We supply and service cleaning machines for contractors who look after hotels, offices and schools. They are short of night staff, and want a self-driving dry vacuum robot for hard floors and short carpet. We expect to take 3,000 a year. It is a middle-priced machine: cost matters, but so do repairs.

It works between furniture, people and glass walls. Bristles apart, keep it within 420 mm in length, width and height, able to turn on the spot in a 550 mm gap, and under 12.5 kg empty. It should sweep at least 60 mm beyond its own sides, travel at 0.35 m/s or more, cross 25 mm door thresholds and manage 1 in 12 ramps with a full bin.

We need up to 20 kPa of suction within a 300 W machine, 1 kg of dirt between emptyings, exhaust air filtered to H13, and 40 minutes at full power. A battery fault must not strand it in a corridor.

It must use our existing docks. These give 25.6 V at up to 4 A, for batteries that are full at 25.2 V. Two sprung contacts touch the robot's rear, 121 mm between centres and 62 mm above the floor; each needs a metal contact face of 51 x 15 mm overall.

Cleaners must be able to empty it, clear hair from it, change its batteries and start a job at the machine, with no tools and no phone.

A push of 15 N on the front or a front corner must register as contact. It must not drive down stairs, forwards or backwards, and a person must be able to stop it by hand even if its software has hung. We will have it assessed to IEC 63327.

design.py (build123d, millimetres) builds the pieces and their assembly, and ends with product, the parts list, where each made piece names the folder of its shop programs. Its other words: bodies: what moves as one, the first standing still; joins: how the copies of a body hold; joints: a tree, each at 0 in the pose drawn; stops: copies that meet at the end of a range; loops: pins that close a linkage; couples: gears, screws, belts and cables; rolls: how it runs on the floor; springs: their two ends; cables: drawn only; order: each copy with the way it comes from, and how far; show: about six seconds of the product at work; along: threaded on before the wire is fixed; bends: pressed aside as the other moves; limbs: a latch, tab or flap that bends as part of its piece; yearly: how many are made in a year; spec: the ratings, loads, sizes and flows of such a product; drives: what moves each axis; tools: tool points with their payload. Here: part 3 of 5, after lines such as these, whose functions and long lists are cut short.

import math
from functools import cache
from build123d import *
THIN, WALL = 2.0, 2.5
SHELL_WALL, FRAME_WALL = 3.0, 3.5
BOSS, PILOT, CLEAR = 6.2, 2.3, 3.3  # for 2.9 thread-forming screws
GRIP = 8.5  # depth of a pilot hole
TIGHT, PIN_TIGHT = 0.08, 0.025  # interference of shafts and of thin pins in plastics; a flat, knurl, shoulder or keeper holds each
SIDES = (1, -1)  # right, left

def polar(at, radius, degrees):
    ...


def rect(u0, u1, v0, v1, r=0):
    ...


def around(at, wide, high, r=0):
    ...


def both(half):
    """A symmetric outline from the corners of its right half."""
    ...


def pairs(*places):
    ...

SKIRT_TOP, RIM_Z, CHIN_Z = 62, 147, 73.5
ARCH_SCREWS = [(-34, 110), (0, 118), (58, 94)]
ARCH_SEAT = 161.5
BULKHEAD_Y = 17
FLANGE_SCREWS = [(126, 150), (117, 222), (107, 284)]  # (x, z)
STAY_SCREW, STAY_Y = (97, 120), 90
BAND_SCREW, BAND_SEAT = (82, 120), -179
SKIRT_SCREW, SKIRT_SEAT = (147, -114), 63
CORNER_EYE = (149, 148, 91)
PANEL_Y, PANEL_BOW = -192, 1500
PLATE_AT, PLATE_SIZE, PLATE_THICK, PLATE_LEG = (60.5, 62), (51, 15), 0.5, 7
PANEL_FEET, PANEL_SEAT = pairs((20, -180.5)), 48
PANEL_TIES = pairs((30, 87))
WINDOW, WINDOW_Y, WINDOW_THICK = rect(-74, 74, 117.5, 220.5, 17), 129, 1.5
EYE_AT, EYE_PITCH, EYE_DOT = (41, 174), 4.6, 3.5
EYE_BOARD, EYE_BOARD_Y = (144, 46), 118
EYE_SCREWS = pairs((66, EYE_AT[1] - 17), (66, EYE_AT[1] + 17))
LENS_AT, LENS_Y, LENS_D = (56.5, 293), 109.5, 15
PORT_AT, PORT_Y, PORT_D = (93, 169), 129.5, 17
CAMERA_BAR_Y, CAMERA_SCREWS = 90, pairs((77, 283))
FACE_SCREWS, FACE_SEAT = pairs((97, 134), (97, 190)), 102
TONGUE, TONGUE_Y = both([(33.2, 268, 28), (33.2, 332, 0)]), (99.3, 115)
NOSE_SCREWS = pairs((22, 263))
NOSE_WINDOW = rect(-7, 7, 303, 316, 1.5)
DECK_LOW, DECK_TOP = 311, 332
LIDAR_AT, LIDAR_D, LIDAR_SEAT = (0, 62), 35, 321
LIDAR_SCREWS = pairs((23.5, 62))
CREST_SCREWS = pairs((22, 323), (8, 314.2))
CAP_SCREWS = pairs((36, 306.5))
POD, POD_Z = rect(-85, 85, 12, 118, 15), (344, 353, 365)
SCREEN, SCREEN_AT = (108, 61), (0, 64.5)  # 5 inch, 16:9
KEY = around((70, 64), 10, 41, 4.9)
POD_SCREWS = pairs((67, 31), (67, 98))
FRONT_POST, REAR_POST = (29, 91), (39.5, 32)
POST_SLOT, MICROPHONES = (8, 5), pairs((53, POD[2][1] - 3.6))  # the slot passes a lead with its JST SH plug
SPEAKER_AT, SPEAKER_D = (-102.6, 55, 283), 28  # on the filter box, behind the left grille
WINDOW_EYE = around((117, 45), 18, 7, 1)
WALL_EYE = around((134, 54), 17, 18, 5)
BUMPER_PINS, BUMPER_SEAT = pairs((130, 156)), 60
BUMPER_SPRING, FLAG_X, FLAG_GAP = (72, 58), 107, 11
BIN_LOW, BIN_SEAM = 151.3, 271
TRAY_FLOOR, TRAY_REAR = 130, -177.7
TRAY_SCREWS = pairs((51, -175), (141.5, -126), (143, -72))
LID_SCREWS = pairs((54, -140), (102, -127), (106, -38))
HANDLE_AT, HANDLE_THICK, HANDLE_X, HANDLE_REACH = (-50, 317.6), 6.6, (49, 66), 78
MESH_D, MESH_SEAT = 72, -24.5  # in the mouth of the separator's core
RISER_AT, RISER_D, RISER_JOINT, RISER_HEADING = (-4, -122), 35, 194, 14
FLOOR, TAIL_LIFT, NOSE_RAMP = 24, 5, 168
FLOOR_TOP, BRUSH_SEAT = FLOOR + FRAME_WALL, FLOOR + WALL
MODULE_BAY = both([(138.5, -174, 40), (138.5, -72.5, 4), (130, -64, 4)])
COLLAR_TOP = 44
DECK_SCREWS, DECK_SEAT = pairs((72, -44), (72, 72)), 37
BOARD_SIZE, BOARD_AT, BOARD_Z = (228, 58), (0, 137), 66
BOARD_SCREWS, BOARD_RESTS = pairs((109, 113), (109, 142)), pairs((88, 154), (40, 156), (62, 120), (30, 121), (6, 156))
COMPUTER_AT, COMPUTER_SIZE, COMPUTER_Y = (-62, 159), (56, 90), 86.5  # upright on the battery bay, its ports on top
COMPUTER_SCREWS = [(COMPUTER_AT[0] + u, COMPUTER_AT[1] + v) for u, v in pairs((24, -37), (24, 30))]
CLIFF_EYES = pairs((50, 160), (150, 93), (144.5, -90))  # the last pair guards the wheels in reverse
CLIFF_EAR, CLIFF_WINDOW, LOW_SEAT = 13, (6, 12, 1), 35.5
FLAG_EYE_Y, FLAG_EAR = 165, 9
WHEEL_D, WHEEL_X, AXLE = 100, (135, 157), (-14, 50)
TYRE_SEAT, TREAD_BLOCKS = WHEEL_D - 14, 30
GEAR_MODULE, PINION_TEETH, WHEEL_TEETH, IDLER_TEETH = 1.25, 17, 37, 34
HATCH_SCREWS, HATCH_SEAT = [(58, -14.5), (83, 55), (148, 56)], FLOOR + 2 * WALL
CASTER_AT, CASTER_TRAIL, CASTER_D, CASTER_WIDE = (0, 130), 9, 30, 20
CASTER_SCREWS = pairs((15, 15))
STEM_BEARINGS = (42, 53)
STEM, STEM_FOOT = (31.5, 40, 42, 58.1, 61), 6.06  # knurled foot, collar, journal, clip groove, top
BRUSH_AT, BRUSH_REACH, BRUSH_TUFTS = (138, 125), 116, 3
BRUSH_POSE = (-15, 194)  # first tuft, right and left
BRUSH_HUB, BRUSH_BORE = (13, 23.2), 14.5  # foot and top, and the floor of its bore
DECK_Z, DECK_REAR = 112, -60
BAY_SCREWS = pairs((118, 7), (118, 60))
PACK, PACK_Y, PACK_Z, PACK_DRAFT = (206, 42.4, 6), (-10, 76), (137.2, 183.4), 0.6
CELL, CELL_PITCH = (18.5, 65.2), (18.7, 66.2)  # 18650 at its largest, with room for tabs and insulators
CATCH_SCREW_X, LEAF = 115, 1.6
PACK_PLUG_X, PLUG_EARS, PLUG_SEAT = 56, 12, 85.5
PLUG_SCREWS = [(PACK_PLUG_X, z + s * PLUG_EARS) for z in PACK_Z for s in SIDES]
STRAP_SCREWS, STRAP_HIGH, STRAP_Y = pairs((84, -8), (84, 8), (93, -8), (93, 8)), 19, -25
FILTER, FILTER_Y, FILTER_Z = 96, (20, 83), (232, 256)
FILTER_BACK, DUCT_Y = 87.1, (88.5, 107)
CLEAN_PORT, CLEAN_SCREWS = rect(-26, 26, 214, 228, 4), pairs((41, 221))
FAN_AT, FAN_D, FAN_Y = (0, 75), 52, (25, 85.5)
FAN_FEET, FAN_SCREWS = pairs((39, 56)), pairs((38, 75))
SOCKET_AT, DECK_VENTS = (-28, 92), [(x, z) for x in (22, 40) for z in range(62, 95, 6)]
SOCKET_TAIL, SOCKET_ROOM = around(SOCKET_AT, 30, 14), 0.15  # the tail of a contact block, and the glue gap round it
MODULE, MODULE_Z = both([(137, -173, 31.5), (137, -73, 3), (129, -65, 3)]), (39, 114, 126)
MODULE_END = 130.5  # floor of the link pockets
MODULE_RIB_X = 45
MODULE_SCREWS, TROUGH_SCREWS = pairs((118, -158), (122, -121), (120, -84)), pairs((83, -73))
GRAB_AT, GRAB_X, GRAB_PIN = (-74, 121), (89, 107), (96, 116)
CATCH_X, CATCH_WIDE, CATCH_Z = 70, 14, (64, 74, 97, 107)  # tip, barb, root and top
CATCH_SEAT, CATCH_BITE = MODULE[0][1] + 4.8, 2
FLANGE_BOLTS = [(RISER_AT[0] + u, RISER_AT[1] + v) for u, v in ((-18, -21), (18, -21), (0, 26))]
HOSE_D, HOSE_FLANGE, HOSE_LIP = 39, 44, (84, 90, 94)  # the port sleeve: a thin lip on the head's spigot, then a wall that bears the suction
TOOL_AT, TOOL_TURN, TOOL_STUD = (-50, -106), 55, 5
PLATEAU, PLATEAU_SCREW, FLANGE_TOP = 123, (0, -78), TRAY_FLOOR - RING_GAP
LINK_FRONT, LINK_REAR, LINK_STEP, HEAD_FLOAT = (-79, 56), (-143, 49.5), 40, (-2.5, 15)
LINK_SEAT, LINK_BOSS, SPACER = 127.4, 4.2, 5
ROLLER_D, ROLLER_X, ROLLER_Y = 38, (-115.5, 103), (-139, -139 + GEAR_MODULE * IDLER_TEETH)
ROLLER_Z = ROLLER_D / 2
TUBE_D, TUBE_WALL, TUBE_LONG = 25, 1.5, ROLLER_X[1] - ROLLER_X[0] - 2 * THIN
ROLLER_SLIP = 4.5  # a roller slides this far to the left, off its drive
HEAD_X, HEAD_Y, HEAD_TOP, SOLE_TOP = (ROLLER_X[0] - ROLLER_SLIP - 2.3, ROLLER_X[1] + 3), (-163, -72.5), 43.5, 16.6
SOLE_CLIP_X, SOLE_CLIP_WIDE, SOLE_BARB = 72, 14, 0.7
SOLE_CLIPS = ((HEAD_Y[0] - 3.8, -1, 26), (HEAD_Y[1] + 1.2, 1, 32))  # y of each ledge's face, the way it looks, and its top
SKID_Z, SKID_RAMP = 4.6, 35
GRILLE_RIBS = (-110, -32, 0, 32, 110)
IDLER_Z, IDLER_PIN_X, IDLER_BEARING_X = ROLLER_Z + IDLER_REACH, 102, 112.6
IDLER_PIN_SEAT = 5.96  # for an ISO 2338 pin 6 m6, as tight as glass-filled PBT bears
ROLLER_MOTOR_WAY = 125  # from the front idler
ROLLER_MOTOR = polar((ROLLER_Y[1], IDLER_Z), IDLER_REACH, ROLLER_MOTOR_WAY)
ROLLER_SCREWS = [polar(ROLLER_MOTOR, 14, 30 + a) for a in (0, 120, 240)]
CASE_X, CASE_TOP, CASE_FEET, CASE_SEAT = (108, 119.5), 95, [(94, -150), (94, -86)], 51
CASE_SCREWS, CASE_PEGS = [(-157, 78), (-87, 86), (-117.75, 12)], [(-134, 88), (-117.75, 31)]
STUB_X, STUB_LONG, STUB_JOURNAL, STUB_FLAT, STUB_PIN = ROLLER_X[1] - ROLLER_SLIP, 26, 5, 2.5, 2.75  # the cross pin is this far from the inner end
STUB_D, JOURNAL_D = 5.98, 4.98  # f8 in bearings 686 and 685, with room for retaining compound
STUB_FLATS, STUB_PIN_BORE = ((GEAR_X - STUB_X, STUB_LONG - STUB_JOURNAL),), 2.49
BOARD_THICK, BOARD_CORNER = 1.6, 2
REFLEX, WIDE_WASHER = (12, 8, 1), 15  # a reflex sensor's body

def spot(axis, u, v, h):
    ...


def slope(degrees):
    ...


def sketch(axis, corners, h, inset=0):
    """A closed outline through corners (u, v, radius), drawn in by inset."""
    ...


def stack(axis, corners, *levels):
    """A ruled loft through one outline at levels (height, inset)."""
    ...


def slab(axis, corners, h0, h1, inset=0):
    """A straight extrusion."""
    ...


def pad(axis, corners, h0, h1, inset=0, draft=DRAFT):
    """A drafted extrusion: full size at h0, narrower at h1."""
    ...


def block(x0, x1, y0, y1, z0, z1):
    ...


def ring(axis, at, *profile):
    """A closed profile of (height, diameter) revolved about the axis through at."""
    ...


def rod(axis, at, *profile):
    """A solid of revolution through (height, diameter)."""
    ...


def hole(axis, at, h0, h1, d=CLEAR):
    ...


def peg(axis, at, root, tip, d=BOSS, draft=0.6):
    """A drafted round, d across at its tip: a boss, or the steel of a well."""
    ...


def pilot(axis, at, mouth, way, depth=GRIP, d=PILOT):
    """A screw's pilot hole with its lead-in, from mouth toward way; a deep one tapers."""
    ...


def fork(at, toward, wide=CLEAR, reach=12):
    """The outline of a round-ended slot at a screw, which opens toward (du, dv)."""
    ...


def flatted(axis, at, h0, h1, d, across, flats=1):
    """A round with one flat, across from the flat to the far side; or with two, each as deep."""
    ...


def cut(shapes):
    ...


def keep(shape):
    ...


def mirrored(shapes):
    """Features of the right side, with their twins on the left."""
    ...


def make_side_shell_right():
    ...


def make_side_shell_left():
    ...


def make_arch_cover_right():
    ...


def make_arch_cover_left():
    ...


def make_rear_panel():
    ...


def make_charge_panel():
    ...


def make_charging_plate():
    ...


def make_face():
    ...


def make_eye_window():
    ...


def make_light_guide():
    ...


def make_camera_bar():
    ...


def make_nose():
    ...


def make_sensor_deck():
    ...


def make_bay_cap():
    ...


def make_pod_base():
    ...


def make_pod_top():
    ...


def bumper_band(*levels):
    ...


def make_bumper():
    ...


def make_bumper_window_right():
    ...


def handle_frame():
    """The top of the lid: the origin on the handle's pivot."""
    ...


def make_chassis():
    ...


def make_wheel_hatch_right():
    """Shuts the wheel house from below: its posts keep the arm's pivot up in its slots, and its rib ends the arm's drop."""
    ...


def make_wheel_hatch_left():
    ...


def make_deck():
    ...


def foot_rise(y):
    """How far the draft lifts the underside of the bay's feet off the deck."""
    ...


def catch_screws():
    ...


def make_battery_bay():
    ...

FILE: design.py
@cache
def make_tyre():
    wide, seat = WHEEL_X[1] - WHEEL_X[0] - 1.5, TYRE_SEAT
    with BuildPart() as tyre:
        add(ring("z", (0, 0), (0, seat + 0.3), (0, WHEEL_D - 3), (2, WHEEL_D - 0.3), (wide / 2, WHEEL_D), (wide - 2, WHEEL_D - 0.3), (wide, WHEEL_D - 3), (wide, seat + 0.3), (wide - 1.5, seat - 0.3)))
        cut([pad("z", rect(WHEEL_D / 2 - 2.6, WHEEL_D, -1.8, 1.8), z0, wide / 2 + s).rotate(Axis.Z, (k + turn) * 360 / TREAD_BLOCKS) for k in range(TREAD_BLOCKS) for z0, s, turn in ((-1, -1, 0), (wide + 1, 1, 0.5))])
    return tyre.part


@cache
def make_caster_fork():
    axle = (-CASTER_TRAIL, CASTER_D / 2)
    with BuildPart() as bowl:
        add(revolve_bowl(0))
        cut(revolve_bowl(THIN).cut(*(peg("z", at, 10, 31) for at in CASTER_SCREWS), *mirrored([pad("z", rect(CASTER_WIDE / 2 + 0.3, CASTER_WIDE / 2 + 4.3, -17, 3), 4, 21)])))
        add([peg("z", at, 25, 31) for at in CASTER_SCREWS])
        cut([slab("z", rect(-CASTER_WIDE / 2 - 0.4, CASTER_WIDE / 2 + 0.4, -CASTER_TRAIL - 16, -CASTER_TRAIL + 14, 1), 0, 24), slab("x", fork(axle, (0, 1), 4, 8), -12.6, 12.6), *(pilot("z", at, 31, -1, 12) for at in CASTER_SCREWS)])
    return bowl.part


def revolve_bowl(w):
    side = Edge.make_three_point_arc((15 - 0.5 * w, 0, 5.5 + w), (25 - 0.8 * w, 0, 14 + 0.6 * w), (30 - w, 0, 26 + 0.1 * w))
    a, b = side @ 0, side @ 1
    return Solid.revolve(Face(Wire([side, *Wire.make_polygon([b, (0, 0, b.Z), (0, 0, a.Z), a], close=False).edges()])), 360, Axis.Z)


@cache
def make_caster_cap():
    with BuildPart() as cap:
        add(rod("z", (0, 0), (26, 60), (27.5, 59.94), (31.5, 58.5), (33.5, 54), (33.5, 12), (STEM_BEARINGS[0] - 2, 10.6)))
        cut([rod("z", (0, 0), (25, 56.2), (31, 54.4)), rod("z", (0, 0), (30, 6), (39.5, 6), (41, 7.5)), *(hole("z", at, 30, 35) for at in CASTER_SCREWS)])
        add(mirrored([pad("z", rect(CASTER_WIDE / 2 + 0.4, CASTER_WIDE / 2 + 2.6, -CASTER_TRAIL - 2, -CASTER_TRAIL + 2), 31.5, CASTER_D / 2 + 2)]))
    return cap.part

@cache
def make_caster_wheel():
    half = CASTER_WIDE / 2
    with BuildPart() as wheel:
        add(rod("z", (0, 0), (-half, CASTER_D - 3), (1.5 - half, CASTER_D - 0.6), (0, CASTER_D), (half - 1.5, CASTER_D - 0.6), (half, CASTER_D - 3)))
        cut([rod("z", (0, 0), (-11, 4.46), (0, 4.22), (11, 4.46)), *(ring("z", (0, 0), (s * 1.3, 9.4), (s * 1.3, CASTER_D - 6.4), (s * 11, CASTER_D - 6), (s * 11, 9)) for s in SIDES)])
    return wheel.part


@cache
def make_caster_stem():
    with BuildPart() as stem:
        add(rod("z", (0, 0), (STEM[0], 5.4), (STEM[0] + 0.3, STEM_FOOT), (STEM[1], STEM_FOOT), (STEM[1], 7.8), (STEM[2], 7.8), (STEM[2], 6), (STEM[3], 6), (STEM[3], 5), (STEM[3] + 0.75, 5), (STEM[3] + 0.75, 6), (STEM[4] - 0.3, 6), (STEM[4], 5.4)))
    return stem.part


@cache
def make_brush_hub():
    low, top = BRUSH_HUB
    with BuildPart() as hub:
        add([rod("z", (0, 0), (low, 25.6), (21, 26)), peg("z", (0, 0), 20, top, 9)])
        cut(ring("z", (0, 0), (12, 9), (19, 9.3), (19, 21.4), (12, 21.8)).cut(*(pad("z", rect(3, 14, -3.8, 3.8), 20, 10).rotate(Axis.Z, k * 360 / BRUSH_TUFTS) for k in range(BRUSH_TUFTS))))
        cut([block(5, 14, -2, 2, 12, 19).rotate(Axis.Z, k * 360 / BRUSH_TUFTS) for k in range(BRUSH_TUFTS)] + [flatted("z", (0, 0), BRUSH_BORE, top + 1, 4, 3.5, 2), hole("z", (0, 0), 12, 15, 2.3)])
    return hub.part


# ---------------------------------------------------------------- floor module


def module_wall(w):
    return pad("z", MODULE, MODULE_Z[0] - w, MODULE_Z[1] - w, w, draft=0.6)


def link_pivots(at):
    return [(at[0], at[1] + k * LINK_STEP) for k in (0, 1)]


def link_posts():
    return [(y, z + s * 11) for (y, z), s in zip(link_pivots(LINK_FRONT), SIDES)]


def link_openings():
    """Slots in which the links' rear eyes float, the pilots of their front screws, and the cores of the posts beside these."""
    slots = [slab("x", rect(y - 7, -104, z - 5.5 + HEAD_FLOAT[0], z + 5.5 + HEAD_FLOAT[1], 2), 124, MODULE_END + 1) for y, z in link_pivots(LINK_REAR)]
    return slots + [pilot("x", at, MODULE_END + LINK_BOSS, -1, 10.2) for at in link_pivots(LINK_FRONT)] + [peg("x", at, MODULE_END + 6, MODULE_END + 1, 3.4, 2) for at in link_posts()]


def catch_openings():
    """The pocket of the right catch in the rear wall, the window that it bends into, its screw's pilot."""
    (tip, _, root, top), rear, roof = CATCH_Z, MODULE[0][1], MODULE_Z[1] - SHELL_WALL
    pocket = pad("y", rect(CATCH_X - CATCH_WIDE / 2, CATCH_X + CATCH_WIDE / 2, tip - 0.6, roof), CATCH_SEAT, rear - 2, -0.15, draft=-1)
    slot = pad("y", rect(CATCH_X - 1.2, CATCH_X + 1.2, top - 1.5, roof - 0.3), CATCH_SEAT - 1, CATCH_SEAT + 7.8)
    return [pocket, slot, pad("y", rect(CATCH_X - CATCH_WIDE / 2, CATCH_X + CATCH_WIDE / 2, tip - 0.6, root - 1), CATCH_SEAT + 1, CATCH_SEAT, -0.1, draft=-1), pilot("y", (CATCH_X, top - 5), CATCH_SEAT, 1)]


@cache
def make_module_housing():
    (low, top, high), (rear, front) = MODULE_Z, (MODULE[0][1], MODULE[2][1])
    ribs = [pad("z", around((MODULE_END - 2, LINK_FRONT[0]), 10, 4.4), top, low + 10, draft=0.6)]
    ribs += [pad("z", rect(CATCH_X - half, CATCH_X + half, rear + 1, CATCH_SEAT + deep), top, CATCH_Z[2], draft=0.6) for half, deep in ((CATCH_WIDE / 2 + 2.4, 2.2), (2.8, 9.6))]
    posts = [(at, high - 5) for at in MODULE_SCREWS] + [(at, PLATEAU - 2) for at in FLANGE_BOLTS] + [(PLATEAU_SCREW, PLATEAU - 4.6)]
    with BuildPart() as housing:
        add(module_wall(0))
        cut(module_wall(SHELL_WALL) & pad("z", rect(-MODULE_END + 2.1, MODULE_END - 2.1, -190, -50), low - 3, top, draft=0.6) - mirrored(ribs) - [peg("z", at, top, top - 9) for at in TROUGH_SCREWS + [PLATEAU_SCREW]])
        add([peg("z", at, top - 1, z) for at, z in posts])
        add(mirrored([pad("z", around((GRAB_PIN[1] + 1.6, GRAB_AT[0]), 2.4, 5), top - 1, GRAB_AT[1] + 1.5)]))  # shuts the handle's pins in
        add([slab("x", [(y, COLLAR_TOP), (y + s * 4.6, COLLAR_TOP), (y + s * 4.2, COLLAR_TOP + 8), (y - s * 0.3, COLLAR_TOP + 20)], x - 1.2, x + 1.2) for x in (MODULE_RIB_X, -MODULE_RIB_X) for y, s in ((rear + 1, -1), (front - 1, 1))])
        studs = [peg("x", at, MODULE_END - 1, MODULE_END + LINK_BOSS, 6.9) for at in link_pivots(LINK_FRONT) + link_posts()]
        cut(mirrored([pad("x", rect(-152, -60, z0, z1, 4), MODULE_END, 140, draft=-1).cut(*studs) for z0, z1 in ((low + 2, 74), (76.5, top - 2.5))]))
        cut(mirrored([*link_openings(), *catch_openings(), pad("z", rect(72, 88, rear - 1, rear + 2.4), top + 1, top - 6, draft=2)]))
        cut([pilot("z", at, z, -1, 11 if at in FLANGE_BOLTS else GRIP) for at, z in posts] + [pilot("z", at, top, -1, 8.2) for at in TROUGH_SCREWS])
        cut([hole("z", RISER_AT, 100, 120, 40), slab("y", SOCKET_TAIL, -70, -60, -SOCKET_ROOM)])
    return housing.part


@cache
def make_module_catch():
    """A leaf on the module's rear wall, its back at y = 0. It ramps in under a ledge of the chassis and stays bent 0.5 there; the handle draws it out again with 20 N."""
    tip, barb, _, top = CATCH_Z
    proud = CATCH_SEAT - MODULE_BAY[0][1] + CATCH_BITE
    with BuildPart() as catch:
        add(pad("y", rect(-CATCH_WIDE / 2, CATCH_WIDE / 2, tip, top, 1), 0, -LEAF))
        add(slab("x", [(-1, tip + 0.3), (-LEAF, tip + 0.3), (-proud, barb + 2), (-proud, barb + 3.8), (-LEAF, barb + 3.8 + (proud - LEAF) * slope(25)), (-1, barb + 6.7)], -CATCH_WIDE / 2, CATCH_WIDE / 2) & pad("y", around((0, barb), CATCH_WIDE - 2, 40), 0, -proud - 1))
        cut([hole("y", (0, top - 5), -3, 1), *(pad("y", rect(x - 1.4, x + 1.4, tip - 2, barb + 8), -LEAF, -proud - 1, draft=-1) for x in (-2.5, 2.5))])
    return catch.part


def cover_body(w):
    _, top, high = MODULE_Z
    ends = stack("z", MODULE, (top - w, 0.8 + w), (high - 1.5 - 0.5 * w, 1.1 + w), (high - w, 2.6 + 0.5 * w))
    trough = pad("z", rect(-GRAB_X[1] - 0.6, GRAB_X[1] + 0.6, -190, -50), top + THIN - w + 0.01 * w, high + 1, -w, draft=-1)
    plateau = stack("z", both([(62, -152, 8), (76, -100, 8), (76, -67, 3)]), (top + 1 - w, 0.4 * w), (PLATEAU - w, 4 + 0.5 * w))
    plateau -= rod("z", TOOL_AT, (PLATEAU - 3 - w, 22 + w), (PLATEAU + 1 - w, 34 + w))  # a dish for the fingers, under the tool
    return ends.cut(trough).fuse(plateau) if w else ends.cut(trough.cut(plateau))


@cache
def make_module_cover():
    _, top, high = MODULE_Z
    wells = [(at, high) for at in MODULE_SCREWS] + [(PLATEAU_SCREW, PLATEAU + 0.4)]
    with BuildPart() as cover:
        add(cover_body(0))
        cut([shape for shape in cover_body(THIN).solids()])
        add([peg("z", at, z - 1, z - 5, 9.6) for at, z in wells])
        add(mirrored([pad("z", rect(GRAB_X[1] + 1.6, GRAB_PIN[1], GRAB_AT[0] - 3, GRAB_AT[0] + 3), high - 1, GRAB_AT[1] - 3)]))
        add(rod("z", TOOL_AT, (PLATEAU - 4, 8), (PLATEAU, 7.8), (PLATEAU, TOOL_STUD + TIGHT), (PLATEAU + 3, TOOL_STUD + TIGHT), (PLATEAU + 3.6, TOOL_STUD - 1)))
        cut([rod("z", at, (z + 1, 6.4), (z - 3, 6.2), (z - 3, CLEAR), (z - 6, CLEAR)) for at, z in wells] + [hole("z", at, 113, 130) for at in FLANGE_BOLTS + TROUGH_SCREWS])
        cut([hole("z", RISER_AT, 115, 130, HOSE_D + 0.2), peg("z", TOOL_AT, top, PLATEAU - 2, 3.6), *mirrored([hole("x", GRAB_AT, GRAB_X[1], 140, 3.2)])])
    return cover.part


@cache
def make_module_handle():
    (inner, outer), (y, z) = GRAB_X, GRAB_AT
    shape = both([(outer, MODULE[0][1], 3), (outer, y + 4, 0), (inner, y + 4, 0), (inner, -156, 4)])
    with BuildPart() as handle:
        add(stack("z", shape, (z - 4, 0), (z + 3, 0.1), (z + 4, 1)))
        cut(pad("z", both([(outer, MODULE[0][1], 3), (outer, y - 1.6, 0), (inner, y - 1.6, 0), (inner, -156, 4)]), z - 5, z + 2, THIN))
        keep(slab("x", [(-200, z - 5), (y + 1, z - 5), (y + 3.9, z - 1.6), (y + 3.8, z + 2), (y + 1.4, z + 4.5), (-200, z + 5)], -120, 120))
        cut(mirrored([hole("x", GRAB_AT, GRAB_PIN[0], outer + 1, 3 - PIN_TIGHT), pad("z", rect(inner, GRAB_PIN[0] + 0.5, y - 10, y + 4), z - 5, z + 2, THIN)]))
    return handle.part


@cache
def make_port_flange():
    x, y = RISER_AT
    with BuildPart() as flange:
        add(slab("z", [(x - 24, y - 26, 3), (x + 24, y - 26, 3), (x + 24, y + 32, 22), (x - 24, y + 32, 22)], PLATEAU, FLANGE_TOP))
        cut([ring("z", RISER_AT, (PLATEAU - 1, 0), (PLATEAU - 1, HOSE_FLANGE + 0.4), (PLATEAU + 1.4, HOSE_FLANGE + 0.4), (PLATEAU + 1.4, 36.2), (PLATEAU + 4, 36.2), (PLATEAU + 4, 0)), *(hole("z", at, 120, 130) for at in FLANGE_BOLTS)])
    return flange.part


@cache
def make_port_sleeve():
    end, lip, root = HOSE_LIP
    with BuildPart() as sleeve:
        add(ring("z", RISER_AT, (TRAY_FLOOR - 1.5, 36), (TRAY_FLOOR - 1.5, 33), (end, 31.9), (end, 35), (lip, 35.2), (root, HOSE_D - 0.6), (PLATEAU, HOSE_D), (PLATEAU, HOSE_FLANGE), (PLATEAU + 1.6, HOSE_FLANGE), (PLATEAU + 1.6, 36.2)))
    return sleeve.part


@cache
def make_cleaning_tool():
    """Stowed on a stud of the module: a hook at one end to draw hair off the rollers, a comb at the other."""
    with BuildPart() as tool:
        add([pad("z", rect(-38, 26, -6.5, 6.5, 1.5), 0, 4), pad("z", rect(24, 42, -6, 6, 1), 0, 2)])
        cut([rod("z", (0, 0), (-1, TOOL_STUD), (1.5, TOOL_STUD), (5, TOOL_STUD + 0.1)), pad("z", rect(-24, -5, -4.5, 4.5), -1, 2), pad("z", rect(5, 23, -4.5, 4.5), -1, 2)])
        cut([pad("z", [(-28, 8), (-28, -3.5, 1.2), (-35, -3.5, 0.8), (-31.5, 3), (-35, 8)], -1, 5, draft=-1), *(slab("z", rect(28, 43, y - 0.5, y + 0.5), -1, 3) for y in (-3.6, -1.2, 1.2, 3.6))])
    return tool.part


@cache
def make_link():
    """Along y, from its eye on the housing at the origin back to its eye on the head."""
    long, inner = math.dist(LINK_FRONT, LINK_REAR), LINK_SEAT + 0.5 - MODULE_END
    crank = [(0.6, 7), (0.6, -30), (inner, -34), (inner, -long - 7), (inner + 3, -long - 7), (inner + 3, -35.5), (3.6, -31.5), (3.6, 7)]
    with BuildPart() as link:
        add([slab("x", rect(-long, 0, -4, 4), -6, 6), *(hole("x", (y, 0), -6, 6, 11) for y in (0, -long))])
        keep(slab("z", crank, -8, 8))
        cut([hole("x", (0, 0), -7, 7, 7.25), hole("x", (-long, 0), -7, 7, 6.25)])
    return link.part


def head_body(w):
    x0, x1 = HEAD_X
    section = [(HEAD_Y[0], SOLE_TOP - 3), (HEAD_Y[1], SOLE_TOP - 3), (HEAD_Y[1] - 0.6, HEAD_TOP, 17), (HEAD_Y[0] + 0.6, HEAD_TOP, 17)]
    plan = [(x0, -159.4), (x0 + 20, -179.4), (x1, -179.4), (x1, -50), (x0, -50)]
    return slab("x", section, x0 - 1, x1 + 1, w) & stack("z", plan, (SOLE_TOP - w, w), (60, w + 0.46))


def bearing_seats(d, past=0):
    """Rounds at the bearings on the rollers' left ends."""
    return [hole("x", (y, ROLLER_Z), HEAD_X[0], HEAD_X[0] - 5 - past, d) for y in ROLLER_Y]


def sole_clips(near, far, low, high, grow=0):
    """A block at each of the sole's four clips: from near to far outside its ledge, and from low up to high above the ledge's top."""
    half = SOLE_CLIP_WIDE / 2 + grow
    return [(rect(x - half, x + half, *sorted((y + s * near, y + s * far))), low, top + high) for x in (SOLE_CLIP_X, -SOLE_CLIP_X) for y, s, top in SOLE_CLIPS]


@cache
def make_head():
    (x0, x1), rear, post = HEAD_X, HEAD_Y[0], ROLLER_X[0] - 2.7
    pivots = link_pivots(LINK_REAR)
    with BuildPart() as head:
        add(head_body(0))
        add([peg("z", RISER_AT, HEAD_TOP - 1, 92, 32), *(peg("z", at, HEAD_TOP - 4, CASE_SEAT) for at in CASE_FEET)])
        add([slab("x", [(rear - 6, 24), (rear - 0.3, 24), (rear - 0.1, SOLE_TOP), (rear + 1.5, SOLE_TOP), (rear + 1.5, 26), (rear - 6, 26)], -111, x1 - 0.5), *(pad("z", around((x, rear - 2), 2, 7.6), 25, SOLE_TOP) for x in GRILLE_RIBS[:-1] + (x1 - 2,))])
        cut([slab("z", *clip) for clip in sole_clips(0, 5, 20, 2, 0.3)])
        add([pad("z", plan, low, high, draft=0.6) for plan, low, high in sole_clips(-2.2, 0.1, SOLE_TOP, 0)])
        add([hole("x", (y, ROLLER_Z), x0 + 1, x0 - 5, 17.4) & block(-200, 200, -200, 0, ROLLER_Z, 40) for y in ROLLER_Y])
        add([pad("z", rect(post, post + 4, LINK_REAR[0] - 9, LINK_REAR[0] + 24), 38, pivots[1][1] + 5, draft=0.6), pad("z", around((post + 7, LINK_REAR[0]), 12, 4.4), HEAD_TOP - 1, pivots[1][1] + 3, draft=0.6)])
        add([peg("x", at, post + 2, -LINK_SEAT, 8) for at in pivots])
        cut([head_body(THIN), rod("z", RISER_AT, (HEAD_TOP - 3, 29), (93, 28)), *bearing_seats(13, 1)])
        cut([slab("x", fork((y, ROLLER_Z), (0, -1), wide), x - 3, x + 3) for y in ROLLER_Y for x, wide in ((x0 + 2.9, 10), (x1, 17.8))] + [block(x0 - 3, x0 + 3, y - 8.8, y + 8.8, 10, ROLLER_Z) for y in ROLLER_Y])
        cut([pilot("z", at, CASE_SEAT, -1, 7.8) for at in CASE_FEET] + [pilot("x", at, -LINK_SEAT, 1, 10) for at in pivots])
    return head.part


def ramped(rear, front, top, foot=SKID_Z):
    """The side of a skid: level under the rollers, and rising both ways to the height top."""
    run = (top - foot) / slope(SKID_RAMP)
    return [(rear, top), (rear + run, foot, 4), (front - run, foot, 4), (front, top)]


@cache
def make_sole_plate():
    """Clips on by hand; pulling its two front clips frees it, and the rollers with it."""
    (x0, x1), low, rear, front = HEAD_X, SOLE_TOP - WALL, HEAD_Y[0] - 6.4, HEAD_Y[1] + 6
    plan = [(x1 + 1.4, rear, 2), (x1 + 1.4, front, 2), (-126, front, 2), (-136.5, -75, 2), (-136.5, -143, 2), (-130, -154, 2), (-114, rear, 2)]
    skid = ramped(-146, -72.5, SOLE_TOP)
    with BuildPart() as sole:
        add(slab("z", plan, low, SOLE_TOP))
        add(slab("x", skid, -140, x0 + 1) & pad("z", rect(-136.5, x0 + 0.5, -143, -75), low, 4, draft=2))
        cradles = [pad("z", around((x0 - 2.5, y), 9, 17.2), SOLE_TOP + 2, 0, draft=-1) for y in ROLLER_Y]
        cut(slab("x", ramped(-143.5, -75, SOLE_TOP + 1, SKID_Z + THIN), -140, x0) & pad("z", rect(-134.2, x0 - 1.8, -150, -70), SOLE_TOP + 1, 4, draft=2) - cradles)
        cut(pad("z", around((x0 - 3.3, ROLLER_Y[1]), 4, 14), 3, 10.4, draft=2))
        add(slab("x", [(front - 2.8, low + 1), (front, low + 1), (front, 20), (front - 2.6, 20)], -120, x1))
        cut(slab("x", [(front - 5.5, low - 0.01), (front + 0.5, low - 0.01), (front + 0.5, low + 6 * slope(SKID_RAMP))], -120, x1 + 2))  # the front edge is a ramp too
        add([slab("x", [(y - 8.6, ROLLER_Z), (y - 8.6, low), (y - 4, 10.4), (y + 4, 10.4), (y + 8.6, low), (y + 8.6, ROLLER_Z)], x0 + 2, x0 - 7) for y in ROLLER_Y])
        add(slab("x", ramped(ROLLER_Y[0] - 23, ROLLER_Y[1] + 23, SOLE_TOP, 7.6), x1 - 3, x1 + 2) & pad("z", rect(x1 - 2.5, x1 + 1.4, rear, front), low, 4))
        cut(pad("z", rect(x0 + 2, x1 - 2, ROLLER_Y[0] - 20, ROLLER_Y[1] + 20), SOLE_TOP + 3, 0, draft=-1))
        cut([*bearing_seats(13, 0.2), *(hole("x", (y, ROLLER_Z), x0 - 8, x0 + 3, 10) for y in ROLLER_Y), *(slab("x", fork((y, ROLLER_Z), (0, 1), 17.8), x1 - 3, x1 + 3) for y in ROLLER_Y)])
        add([pad("z", *clip, draft=0.6) for clip in sole_clips(0.1, 1.75, SOLE_TOP - 1, 3.5)])
        add([slab("x", [(y + s * v, top + z) for v, z in ((0.6, 0.05), (-SOLE_BARB, 0.05), (-SOLE_BARB, 0.6), (0.6, 3.2))], x - 6, x + 6) for x in (SOLE_CLIP_X, -SOLE_CLIP_X) for y, s, top in SOLE_CLIPS])
        cut(clip_windows())
    return sole.part


def clip_windows():
    """The steel that comes up through the sole to form the clips' barbs."""
    return [pad("z", plan, high, 0, draft=-0.6) for plan, _, high in sole_clips(-SOLE_BARB - 0.1, 0.3, 0, 0.05, -0.9)]


def case_plan():
    """The closed, greased gear box; its foot is the head's right skid."""
    rear, front = ROLLER_Y[0] - 25.2, ROLLER_Y[1] + 25.2
    foot = ramped(rear, front, 17.6)
    return [(*foot[0], 6), *foot[1:3], (*foot[3], 6), (front, CASE_TOP, 14), (rear + 11, CASE_TOP, 6), (rear, 80, 6)]


@cache
def make_roller_gear_case():
    back, joint = CASE_X
    seat = back + WALL - 5
    with BuildPart() as case:
        add(pad("x", case_plan(), joint, back))
        cut(pad("x", case_plan(), joint + 1, back + WALL, 1.8).cut(*(peg("x", at, back, joint + 2) for at in CASE_SCREWS + CASE_PEGS)))
        add([rod("x", (y, IDLER_Z), (IDLER_PIN_X - 2, 10.6), (back, 11), (back + WALL + 0.4, 11), (back + WALL + 0.4, 8.2), (IDLER_BEARING_X, 8)) for y in ROLLER_Y] + [peg("x", (y, ROLLER_Z), back + 1, seat - 1.2, 17) for y in ROLLER_Y])
        add([pad("x", rect(y - 7, y + 7, CASE_SEAT - 0.15, CASE_SEAT + WALL + 0.15), back + 1, x - 5, draft=0.6) for x, y in CASE_FEET])
        add([pad("x", around((y + s * 5.8, CASE_SEAT + 5), 2, 8), back + 1, x + 2) for (x, y), s in zip(CASE_FEET, (-1, 1))])
        cut([rod("x", (y, IDLER_Z), (IDLER_PIN_X, IDLER_PIN_SEAT), (IDLER_PIN_X + 5.5, IDLER_PIN_SEAT), (IDLER_BEARING_X - 0.4, IDLER_PIN_SEAT + 0.1), (IDLER_BEARING_X + 0.1, 6.7)) for y in ROLLER_Y])
        cut([rod("x", (y, ROLLER_Z), (seat - 2, 10.6), (seat, 10.6), (seat, 13 - TIGHT), (back + WALL - 0.4, 13 - TIGHT), (back + WALL + 0.1, 13.8)) for y in ROLLER_Y])  # bearing 686
        cut([slab("z", fork(at, (-1, 0)), 45, 56) for at in CASE_FEET] + [pilot("x", at, joint, -1) for at in CASE_SCREWS] + [pilot("x", at, joint, -1, 5, 3.05) for at in CASE_PEGS])
        cut([hole("x", ROLLER_MOTOR, 100, 112, 18.1), *(rod("x", at, (back - 1, CLEAR), (back + 0.8, CLEAR), (back + WALL + 0.1, 6.9)) for at in ROLLER_SCREWS)])
    return case.part


@cache
def make_roller_gear_cover():
    joint = CASE_X[1]
    with BuildPart() as cover:
        add(pad("x", case_plan(), joint, joint + THIN))
        add([peg("x", at, joint + 1, LINK_SEAT, 7.6) for at in link_pivots(LINK_REAR)] + [peg("x", (y, ROLLER_Z), joint + 1, LINK_SEAT, 15.4) for y in ROLLER_Y])
        add([rod("x", at, (joint + 1, 3), (joint - 2.5, 2.95), (joint - 3, 2.2)) for at in CASE_PEGS])
        cut([rod("x", (y, ROLLER_Z), (joint - 0.1, 11.8), (joint + 0.4, 11 - TIGHT), (joint + 5, 11 - TIGHT), (joint + 5, 9), (joint + 5.8, 8.9)) for y in ROLLER_Y])  # bearing 685
        cut([pilot("x", at, LINK_SEAT, -1) for at in link_pivots(LINK_REAR)] + [hole("x", at, 115, 125) for at in CASE_SCREWS])
    return cover.part


@cache
def make_roller_tube():
    with BuildPart() as tube:
        with BuildSketch():
            Circle(TUBE_D / 2)
            Circle(TUBE_D / 2 - TUBE_WALL, mode=Mode.SUBTRACT)
        extrude(amount=TUBE_LONG)
    return tube.part


def plug_cup():
    """What both of a roller's plugs share: the flange, and the skirt that is glued into the tube."""
    bore = TUBE_D - 2 * TUBE_WALL
    return ring("z", (0, 0), (0, 9), (0, 30), (THIN, 30), (THIN, bore - 0.1), (9.5, bore - 0.2), (14, bore - 0.8), (14, bore - 4), (THIN, bore - 4.3), (THIN, 9))


@cache
def make_roller_plug():
    nose = HEAD_X[0] - ROLLER_X[0]
    with BuildPart() as plug:
        add([plug_cup(), rod("z", (0, 0), (nose, 7.8), (nose + 1, 8), (nose + 1, 9), (0, 9.4), (0, 10.6), (10, 10.4))])
        cut(rod("z", (0, 0), (nose - 0.1, 6.7), (nose + 0.3, 6.11), (nose + 9.5, 6 - TIGHT), (nose + 15, 6 - TIGHT)))
    return plug.part


@cache
def make_drive_plug():
    """Slips over the drive's stub, and takes its cross pin in a slot."""
    deep = ROLLER_SLIP + 0.6
    with BuildPart() as plug:
        add([plug_cup(), peg("z", (0, 0), 0, deep + THIN, 10.4), pad("z", around((0, 0), 20, 7), 1, deep + THIN)])
        cut([rod("z", (0, 0), (-0.1, 7.4), (0.6, 6.2), (deep, 6.1)), stack("z", around((0, 0), 16.6, 2.7), (-0.1, -0.7), (0.6, -0.04), (deep - 1, 0))])
    return plug.part


@cache
def make_roller_stub():
    step = STUB_LONG - STUB_JOURNAL
    with BuildPart() as stub:
        add(rod("z", (0, 0), (0, STUB_D - 1), (0.5, STUB_D), (step, STUB_D), (step, JOURNAL_D), (STUB_LONG - 0.3, JOURNAL_D), (STUB_LONG, JOURNAL_D - 0.6)))
        cut([*(block(-4, 4, STUB_FLAT, 4, *flat) for flat in STUB_FLATS), hole("y", (0, STUB_PIN), -4, 4, STUB_PIN_BORE)])
    return stub.part


# ---------------------------------------------------------------- boards, springs and bought parts


@cache
def make_main_board():
    with BuildPart() as board:
        with BuildSketch():
            RectangleRounded(*BOARD_SIZE, BOARD_CORNER)
            with Locations(*((x - BOARD_AT[0], y - BOARD_AT[1]) for x, y in BOARD_SCREWS)):
                Circle(1.6, mode=Mode.SUBTRACT)
        extrude(amount=BOARD_THICK)
    return board.part


@cache
def make_eye_board():
    with BuildPart() as board:
        with BuildSketch():
            RectangleRounded(*EYE_BOARD, BOARD_CORNER)
            with Locations(*((x, z - EYE_AT[1]) for x, z in EYE_SCREWS)):
                Circle(1.6, mode=Mode.SUBTRACT)
        extrude(amount=BOARD_THICK)
    return board.part


def part(*solids, less=()):
    with BuildPart() as unit:
        add(list(solids))
        if less:
            cut(list(less))
    return unit.part


@cache
def make_sleeve(outer, bore, long):
    """A washer, spacer, bearing ring or roller sleeve, from z = 0 up."""
    return part(ring("z", (0, 0), (0, bore), (0, outer), (long, outer), (long, bore)))


@cache
def make_spring(wire, outer, coils, free, fitted):
    return part(ring("z", (0, 0), (0, outer - 2 * wire), (0, outer), (fitted, outer), (fitted, outer - 2 * wire)))


@cache
def make_dowel(d, long):
    return part(rod("z", (0, 0), (0, d - 0.6), (0.5, d), (long - 0.5, d), (long, d - 0.6)))


def cross_recess(top, d):
    return [block(-a * d, a * d, -b * d, b * d, top - 0.45 * d, top + 1) for a, b in ((0.45, 0.12), (0.12, 0.45))]


@cache
def make_pan_screw(d, long, head, high, point):
    return part(rod("z", (0, 0), (-long, 0.2 * d if point else 0.77 * d), ((0.8 if point else 0.12) * d - long, d), (0, d), (0, head), (0.55 * high, head), (high, 0.63 * head)), less=cross_recess(high, d))


@cache
def make_countersunk_screw():
    return part(rod("z", (0, 0), (-6, 2.4), (-5.7, 3), (-1.86, 3), (0, 6.7)), less=[slab("z", [polar((0, 0), 1.15, 60 * k) for k in range(6)], -1.2, 1)])


@cache
def make_thumb_screw():
    """Holds a side brush, and turns between finger and thumb."""
    return part(rod("z", (0, 0), (-6, 1.5), (-5.7, 2), (0, 2), (0, 9), (2.6, 9), (3, 8.2)), less=[hole("z", polar((0, 0), 4.8, 30 * k), -1, 4, 1.2) for k in range(12)])


@cache
def make_clip():
    return part(ring("z", (0, 0), (0, 5), (0, 11), (0.7, 11), (0.7, 5)), less=[slab("z", [(0, -2.1), (6, -2.9), (6, 2.9), (0, 2.1)], -1, 2)])


@cache
def make_gearmotor(d, long, spigot, holes):
    """The case behind its mounting face at z = 0."""
    body = rod("z", (0, 0), (-long, d - 6), (5 - long, d - 6), (5 - long, d - 1.5), (-0.42 * long, d - 1.5), (-0.42 * long, d), (0, d), (0, spigot), (2, spigot))
    return part(body, less=[hole("z", (0, 0), -8, 3, 6.1 if d > 26 else 4.1), *(hole("z", at, -5.5, 0.1, 3) for at in holes)])


@cache
def make_motor_shaft(d, long, flat):
    """From 7.9 inside the case; flat is where its flat begins. The brush motor's has two, and a tapped end."""
    flats = [block(-4, 4, s * (d / 2 - 0.5), s * 4, flat, long + 1) for s in (SIDES if d < 5 else (1,))]
    return part(rod("z", (0, 0), (-7.9, d), (long - 0.3, d), (long, d - 0.6)), less=[*flats, *([hole("z", (0, 0), long - 6, long + 1, 2)] if d < 5 else [])])


@cache
def make_fan():
    long = FAN_Y[1] - FAN_Y[0] - 0.4
    body = rod("z", (0, 0), (0, FAN_D), (long, FAN_D))
    vents = [block(11, 17.5, -5, 5, -1, long - 14).rotate(Axis.Z, 60 * k) for k in range(6)]
    return part(body, less=[rod("z", (0, 0), (long - 15, 47), (long - 2, 47), (long - 2, 30), (long + 1, 30)), hole("z", (0, 0), long - 30, long - 14, 4.1), *vents])


@cache
def make_impeller():
    long = FAN_Y[1] - FAN_Y[0] - 0.4
    blades = [slab("z", [(6, -0.4), (20, 5.6), (19.8, 6.4), (6, 0.4)], long - 13, long - 4).rotate(Axis.Z, 40 * k) for k in range(9)]
    return part(rod("z", (0, 0), (long - 29.9, 4), (long - 14, 4), (long - 14, 44), (long - 12.5, 44), (long - 4, 8)), *blades)


@cache
def make_lidar_base():
    return part(slab("z", around(LIDAR_AT, 38, 38, 6), LIDAR_SEAT - 12, DECK_TOP - THIN - 0.5), slab("z", around(LIDAR_AT, 54, 8, 3), LIDAR_SEAT - THIN, LIDAR_SEAT), less=[hole("z", LIDAR_AT, LIDAR_SEAT, DECK_TOP, 20.2), *(hole("z", at, 310, 325) for at in LIDAR_SCREWS)])


@cache
def make_lidar_head():
    return part(rod("z", LIDAR_AT, (LIDAR_SEAT + 0.1, 20), (DECK_TOP - THIN, 20), (DECK_TOP - THIN, LIDAR_D), (POD_Z[0] - 1.5, LIDAR_D), (POD_Z[0] - 0.7, LIDAR_D - 2)), less=[hole("y", (x, DECK_TOP + 5.5), LIDAR_AT[1] + 14, LIDAR_AT[1] + 20, 6) for x in (5, -5)])


@cache
def make_camera():
    long = LENS_Y - CAMERA_BAR_Y
    return part(slab("z", around((0, 0), 20, 16, 1), 0, 3), rod("z", (0, 0), (3, LENS_D), (long, LENS_D), (long, 11), (long - 1.2, 7)))


@cache
def make_depth_camera():
    return part(slab("y", NOSE_WINDOW, 104, 135) & slab("x", [(104, 300), (112.5, 300), (129, 316.5), (104, 316.5)], -10, 10))


@cache
def make_ultrasonic():
    return part(rod("z", (0, 0), (-11, PORT_D - 1), (-10, PORT_D), (-0.4, PORT_D), (0, PORT_D - 0.8)))


@cache
def make_corner_sensor():
    return part(block(-7, 7, -SHELL_WALL - 5, -SHELL_WALL, -3.5, 2.2))


@cache
def make_wall_sensor():
    return part(slab("x", WALL_EYE, 175, 186) & bumper_band((40, 2.6), (70, 2.6)))


@cache
def make_cliff_sensor():
    """Its snout stands in the floor's window, which keeps it from turning on its screw."""
    body = [block(-4.5, 4.5, -8, 8, FLOOR_TOP + 2, LOW_SEAT + WALL), slab("z", around((0, 0), *CLIFF_WINDOW), FLOOR + 1.5, FLOOR_TOP + 2, 0.1), slab("z", rect(-4.5, 4.5, -CLIFF_EAR - 4, 0, 3), LOW_SEAT, LOW_SEAT + WALL)]
    return part(*body, less=[hole("z", (0, -CLIFF_EAR), 30, 40), *(hole("z", (0, y), FLOOR, FLOOR + 2, 4) for y in (3, -3))])


@cache
def make_bumper_switch():
    """A screw through its ear holds it, and a peg of the chassis in its foot keeps it straight."""
    seat, half = LOW_SEAT + 4, FLAG_GAP / 2
    body = [block(-half - 4, half + 4, -3.5, 3.5, 50, 62), block(-6, 6, -3.5, 3.5, seat, 50), slab("z", rect(-4.5, 4.5, -FLAG_EAR - 4, 0, 3), seat, seat + WALL)]
    return part(*body, less=[block(-half, half, -5, 5, 54, 63), hole("z", (0, -FLAG_EAR), 35, 45), hole("z", (0, 0), seat - 1, seat + 4, 3.1)])


@cache
def make_reflex_sensor(reach, sideways=False):
    """Its flange lies on z = 0, and its body reaches down through a window."""
    lenses = [hole("x", (u, 3 - reach), -5, -3.5, 3) if sideways else hole("z", (0, u), -reach - 1, 0.5 - reach, 3) for u in (2.5, -2.5)]
    return part(slab("z", around((0, 0), REFLEX[1], REFLEX[0], 1), -reach, 0), slab("z", around((0, 0), REFLEX[1] + 3, REFLEX[0] + 4, 1), 0, 3), less=lenses)


@cache
def make_window_sensor():
    return part(slab("y", WINDOW_EYE, 180, 190) & bumper_band((40, 2.6), (70, 2.6)))


@cache
def make_microphone():
    return part(rod("z", (0, 0), (0, 4), (1.5, 4)), less=[hole("z", (0, 0), -1, 0.4, 1)])


@cache
def make_speaker():
    """Its rim lies on z = 0, and its magnet below."""
    return part(rod("z", (0, 0), (-7, 15), (-4, 15), (-2, SPEAKER_D), (0, SPEAKER_D)), less=[rod("z", (0, 0), (-1.5, 9), (0.1, SPEAKER_D - 3))])


@cache
def make_mesh():
    holes = [block(x - 2.6, x + 2.6, y - 2.6, y + 2.6, -3, 1) for x in range(-30, 31, 6) for y in range(-30, 31, 6) if math.hypot(x, y) < 31]
    return part(ring("z", (0, 0), (0, 0), (0, MESH_D), (-2.5, MESH_D), (-2.5, MESH_D - 3), (-0.5, MESH_D - 3), (-0.5, 0)), less=holes)


@cache
def make_touchscreen():
    under = POD_Z[2] - 4.5
    return part(slab("z", around(SCREEN_AT, 120, 73, 1), under - 4.5, under), slab("z", around(SCREEN_AT, *SCREEN, 1), under, POD_Z[2] - 2.7, 0.15))


@cache
def make_key():
    return part(slab("z", KEY, POD_Z[2] - 0.6, POD_Z[2]))


@cache
def make_computer():
    (x, z), (wide, high), front = COMPUTER_AT, COMPUTER_SIZE, COMPUTER_Y + BOARD_THICK
    board = slab("y", around(COMPUTER_AT, wide, high, 3), COMPUTER_Y, front)
    sink, ports = block(x - 19, x + 14, front, front + 20, z - 45, z + 32), block(x - 27, x + 15, front, front + 12, z + 35, z + high / 2)
    return part(board, sink, ports, less=[*(hole("y", at, 80, 95, 3.2) for at in COMPUTER_SCREWS), *(block(x + u - 1.7, x + u + 1.7, front + 4, 120, z - 38, z + 33) for u in range(-15, 11, 5))])


def blades(x, play=0):
    """Two for each pole, and the thermistor's between them."""
    return [slab("y", around((x + u, 0), 0.8, 6), PACK_Y[1] - 7 - play, PACK_Y[1] + 0.5, -play) for u in (-10, -5, 0, 5, 10)]

@cache
def make_cells():
    """Twelve 18650 cells in their holder, with the protection board and a socket whose contacts lie sunk in its slots."""
    (d, long), (across, along), nose = CELL, CELL_PITCH, PACK_Y[1] - THIN
    cells = [rod("x", (y, z), (x - long / 2, d), (x + long / 2, d)) for x in (-along, 0, along) for y in (55 - across, 55) for z in (-across / 2, across / 2)]
    holders = [block(x - 2, x + 2, 24, 66, -18.2, 18.2) for x in (-92, -along / 2, along / 2, 92)]
    plug = [block(-94, 94, 65, 66.6, -16, 16), block(PACK_PLUG_X - 17, PACK_PLUG_X + 17, 66, nose, -7, 7), block(PACK_PLUG_X - 14, PACK_PLUG_X + 14, nose, PACK_Y[1], -4.5, 4.5)]
    return part(*cells, *holders, *plug, less=blades(PACK_PLUG_X, 0.2))


@cache
def make_pack_socket():
    back = PACK_Y[1] + 2 + WALL
    ears = slab("y", around((0, 0), 36, 2 * PLUG_EARS + 8, 4), PLUG_SEAT, PLUG_SEAT + WALL)
    return part(block(-15.9, 15.9, PACK_Y[1], back, -5.9, 5.9), block(-18, 18, back, PLUG_SEAT, -8, 8), ears, *blades(0), less=[hole("y", (0, s * PLUG_EARS), 80, 90) for s in SIDES])


@cache
def make_module_contact(wall, tail):
    """A block of sprung wiping contacts: its bevelled head bears on the face of the wall, and its tail goes through."""
    return part(stack("y", around(SOCKET_AT, 34, 20), (wall, 0), (DECK_REAR - 2.5, 4)), slab("y", SOCKET_TAIL, wall, tail))


@cache
def make_filter_pack():
    half, low, high, count = FILTER - THIN - 0.3, FILTER_Z[0] + THIN, FILTER_Z[1] - 0.6, 62
    crests = [(-half + 1.5 + (2 * half - 3) * k / (2 * count), high - 0.5 - 3 * (k % 2)) for k in range(2 * count + 1)]
    media = slab("y", [(-half, low), (-half, high - 0.5), *crests, (half, high - 0.5), (half, low)], FILTER_Y[0] + THIN + 0.3, FILTER_Y[1] - THIN - 0.3)
    beads = [block(-half, half, y - 0.7, y + 0.7, low + 5, high - 0.4) for y in (FILTER_Y[0] + k * (FILTER_Y[1] - FILTER_Y[0]) / 3 for k in (1, 2))]
    return part(media, *beads) & slab("z", rect(-FILTER, FILTER, *FILTER_Y, 2), low, high, THIN + 0.3)


@cache
def make_tuft():
    rows = [(12, 17, 3.6, 3.6), (22, 12.6, 3.2, 3.4), (36, 7.2, 3.6, 2.6), (56, 2.9, 5, 2), (78, 1, 8, 1.5), (100, 0.6, 12.5, 1.2), (BRUSH_REACH, 0.5, 17, 1)]  # radius, z, width, thickness
    bundle = Solid.make_loft([sketch("x", around((0, z), wide, thick, 0.3 * thick), r) for r, z, wide, thick in rows])
    gaps = [slab("z", [(86, k * 0.8), (BRUSH_REACH + 1, k * 1.45 - 0.6), (BRUSH_REACH + 1, k * 1.45 + 0.6)], -1, 5) for k in (-4, -2, 0, 2, 4)]
    return part(block(5, 12.5, -2, 2, 15, 19), bundle, less=gaps)


# ---------------------------------------------------------------- places


def seat(axis, at, h, way=1, spin=0):
    """A place on a face square to axis, with its z toward way."""
    turn = {"x": (0, 90 * way, 0), "y": (-90 * way, 0, 0), "z": (90 - 90 * way, 0, 0)}[axis]
    return Location(spot(axis, *at, h), turn) * Rot(0, 0, spin)


def meshed(at, x, side, tooth):
    """A gear on an axis along x, with a tooth toward the angle tooth in the (y, z) plane."""
    return seat("x", at, side * x, side, 90 + side * tooth)


def mating(tooth, count, toward, other):
    """Where a tooth of the gear with other teeth stands that meshes, in the direction toward, with one of count teeth."""
    return toward + 180 - (0.5 - (toward - tooth) * count / 360) * 360 / other


def link_place(side, level):
    lean = math.degrees(math.atan2(LINK_FRONT[1] - LINK_REAR[1], LINK_FRONT[0] - LINK_REAR[0]))
    return Location((side * MODULE_END, *link_pivots(LINK_FRONT)[level]), (lean, 90 - 90 * side, 0))


def brush_place(side, tuft=0):
    return Location((side * BRUSH_AT[0], BRUSH_AT[1], 0), (0, 0, BRUSH_POSE[side < 0] + tuft * 360 / BRUSH_TUFTS))


def strip_place(side):
    return handle_frame() * Pos(side * sum(HANDLE_X) / 2, 0, 0)


LINKS = [(side, level) for side in SIDES for level in (0, 1)]
CASTER = Pos(*CASTER_AT)
WASHER = 0.8
MOTOR_HOLES = tuple(polar((0, 0), 14, a) for a in (0, 120, 240))
SCREWS = {
    "cliff": [seat("z", (x, y - CLIFF_EAR), LOW_SEAT + WALL) for x, y in CLIFF_EYES],
    "switch": [seat("z", at, LOW_SEAT + 4 + WALL) for at in pairs((FLAG_X, FLAG_EYE_Y - FLAG_EAR))],
    "board": [seat("z", at, BOARD_Z + BOARD_THICK) for at in BOARD_SCREWS],
    "computer": [seat("y", at, COMPUTER_Y + BOARD_THICK) for at in COMPUTER_SCREWS],
    "fan feet": [seat("z", at, LOW_SEAT + 7.1) for at in FAN_FEET],
    "hatches": [seat("z", at, FLOOR + WALL, -1) for at in pairs(*HATCH_SCREWS)],
    "sockets": [seat("y", at, PLUG_SEAT + WALL) for at in PLUG_SCREWS],
    "pack catches": [seat("y", at, BULKHEAD_Y - THIN, -1) for at in catch_screws()],
    "deck": [seat("z", at, DECK_SEAT + WALL) for at in DECK_SCREWS],
    "bay": [seat("z", at, DECK_Z + SHELL_WALL - foot_rise(at[1]) + 0.01) for at in BAY_SCREWS],
    "duct": [seat("y", at, DUCT_Y[0] + WALL) for at in CLEAN_SCREWS + FAN_SCREWS],
    "ties": [seat("y", at, BAND_SEAT + WALL) for at in PANEL_TIES],
    "panel": [seat("z", at, PANEL_SEAT + WALL) for at in PANEL_FEET],
    **{f"arch {s}": [seat("x", at, s * ARCH_SEAT, -s) for at in ARCH_SCREWS] for s in SIDES},
    "flange": [seat("y", at, BULKHEAD_Y - WALL, -1) for at in pairs(*FLANGE_SCREWS)],
    "stay": [seat("y", at, STAY_Y + WALL) for at in pairs(STAY_SCREW)] + [seat("y", at, BAND_SEAT + WALL) for at in pairs(BAND_SCREW)],
    "skirt": [seat("z", at, SKIRT_SEAT + WALL) for at in pairs(SKIRT_SCREW)],
    "eyes": [seat("y", at, EYE_BOARD_Y - BOARD_THICK, -1) for at in EYE_SCREWS],
    "nose": [seat("y", at, TONGUE_Y[0] - WALL, -1) for at in NOSE_SCREWS],
    "cameras": [seat("y", at, CAMERA_BAR_Y - SHELL_WALL, -1) for at in CAMERA_SCREWS],
    "face": [seat("y", at, FACE_SEAT - WALL, -1) for at in FACE_SCREWS],
    "lidar": [seat("z", at, LIDAR_SEAT - THIN, -1) for at in LIDAR_SCREWS],
    "front posts": [seat("z", at, DECK_TOP - THIN, -1) for at in pairs(FRONT_POST)],
    "rear posts": [seat("z", (x, y + 4), DECK_TOP + THIN) for x, y in pairs(REAR_POST)],
    "pod": [seat("z", at, POD_Z[0] + 3, -1) for at in POD_SCREWS],
    "crest": [seat("y", at, BULKHEAD_Y, -1) for at in CREST_SCREWS],
    "cap": [seat("y", at, BULKHEAD_Y - WALL, -1) for at in CAP_SCREWS],
    "tray": [seat("z", at, RIM_Z + 1.5, -1) for at in TRAY_SCREWS],
    "lid": [seat("z", at, BIN_SEAM, -1) for at in LID_SCREWS],
    **{f"strap {k}": [seat("y", (x, z + dz), PACK_Y[0] - WALL, -1) for x, dz in STRAP_SCREWS] for k, z in enumerate(PACK_Z)},
    "caster": [CASTER * seat("z", at, 33.5) for at in CASTER_SCREWS],
    "module": [seat("z", at, MODULE_Z[2] - 3) for at in MODULE_SCREWS] + [seat("z", at, MODULE_Z[1] + THIN) for at in TROUGH_SCREWS] + [seat("z", PLATEAU_SCREW, PLATEAU - 2.6)],
    "module catches": [seat("y", at, CATCH_SEAT - LEAF, -1) for at in pairs((CATCH_X, CATCH_Z[3] - 5))],
    **{f"links {s}": [seat("x", at, s * (MODULE_END + LINK_BOSS + WASHER), s) for at in link_pivots(LINK_FRONT)] for s in SIDES},
    "case feet": [seat("z", at, CASE_SEAT + WALL) for at in CASE_FEET],
    "case": [seat("x", at, CASE_X[1] + THIN) for at in CASE_SCREWS],
}
REAR_EYES = [seat("x", link_pivots(LINK_REAR)[k], s * LINK_SEAT, s) for s, k in LINKS]
BUMPER_EYES = [seat("z", at, BUMPER_SEAT + 0.2, -1) for at in BUMPER_PINS]
SMALL_BEARINGS = [  # rollers, stubs, caster, idlers
    *(seat("x", (y, ROLLER_Z), x) for x in (HEAD_X[0] - 5, CASE_X[0] + WALL - 5) for y in ROLLER_Y),
    *(seat("z", CASTER_AT, z) for z in STEM_BEARINGS), *(seat("x", (y, IDLER_Z), IDLER_BEARING_X) for y in ROLLER_Y),
]
ROLLER_PHASE, IDLER_PHASE = (90, -90), (0, 180 / IDLER_TEETH)
MOTOR_PHASE = mating(IDLER_PHASE[1], IDLER_TEETH, ROLLER_MOTOR_WAY, PINION_TEETH)
STUBS = [meshed((y, ROLLER_Z), STUB_X, 1, tooth) for y, tooth in zip(ROLLER_Y, ROLLER_PHASE)]

if __name__ == "__main__":
    here = Location()
    screw, long_screw, small_screw = make_pan_screw(2.9, 9.5, 5.5, 2.4, True), make_pan_screw(2.9, 13, 5.5, 2.4, True), make_pan_screw(2.2, 6.5, 4.2, 1.8, True)
    assembly = Compound(children=[
        here * make_chassis(),  # Chassis-1
        here * make_wheel_hatch_right(),  # Wheel hatch right-1
        here * make_wheel_hatch_left(),  # Wheel hatch left-1
        here * make_deck(),  # Deck-1
        here * make_battery_bay(),  # Battery bay-1
        here * make_side_shell_right(),  # Side shell right-1
        here * make_side_shell_left(),  # Side shell left-1
        here * make_arch_cover_right(),  # Arch cover right-1
        here * make_arch_cover_left(),  # Arch cover left-1
        here * make_rear_panel(),  # Rear panel-1
        here * make_charge_panel(),  # Charge panel-1
        *[Location((x, PANEL_Y - 0.2 - PLATE_THICK, z), (-90, 0, 0)) * make_charging_plate() for x, z in pairs(PLATE_AT)],  # Charging plate
        here * make_face(),  # Face-1
        Location((0, WINDOW_Y, (WINDOW[0][1] + WINDOW[2][1]) / 2), (90, 0, 0)) * Pos(0, 0, -WINDOW_THICK) * make_eye_window(),  # Eye window-1
        *[seat("y", at, WINDOW_Y - WALL, 1, 180) * make_light_guide() for at in pairs(EYE_AT)],  # Light guide
        seat("y", (0, EYE_AT[1]), EYE_BOARD_Y - BOARD_THICK, 1, 180) * make_eye_board(),  # Eye board-1
        Location((0, CAMERA_BAR_Y, 289), (90, 0, 0)) * make_camera_bar(),  # Camera bar-1
        *[seat("y", at, CAMERA_BAR_Y) * make_camera() for at in pairs(LENS_AT)],  # Camera
        *[seat("y", at, PORT_Y) * make_ultrasonic() for at in pairs(PORT_AT)],  # Ultrasonic sensor
        here * make_nose(),  # Nose-1
        here * make_depth_camera(),  # Depth camera-1
        *[Location((s * CORNER_EYE[0], *CORNER_EYE[1:]), (0, 0, -45 * s)) * make_corner_sensor() for s in SIDES],  # Corner sensor
        here * make_sensor_deck(),  # Sensor deck-1
        here * make_bay_cap(),  # Bay cap-1
        here * make_lidar_base(),  # Lidar base-1
        here * make_lidar_head(),  # Lidar head-1
        here * make_pod_base(),  # Pod base-1
        here * make_pod_top(),  # Pod top-1
        here * make_touchscreen(),  # Touchscreen-1
        here * make_key(),  # Power key-1
        *[Pos(*at, POD_Z[1] - 1.5) * make_microphone() for at in MICROPHONES],  # Microphone
        Location(SPEAKER_AT, (0, 0, -0.6)) * Rot(0, -90, 0) * make_speaker(),  # Speaker-1
        here * make_bumper(),  # Bumper-1
        here * make_bumper_window_right(),  # Bumper window right-1
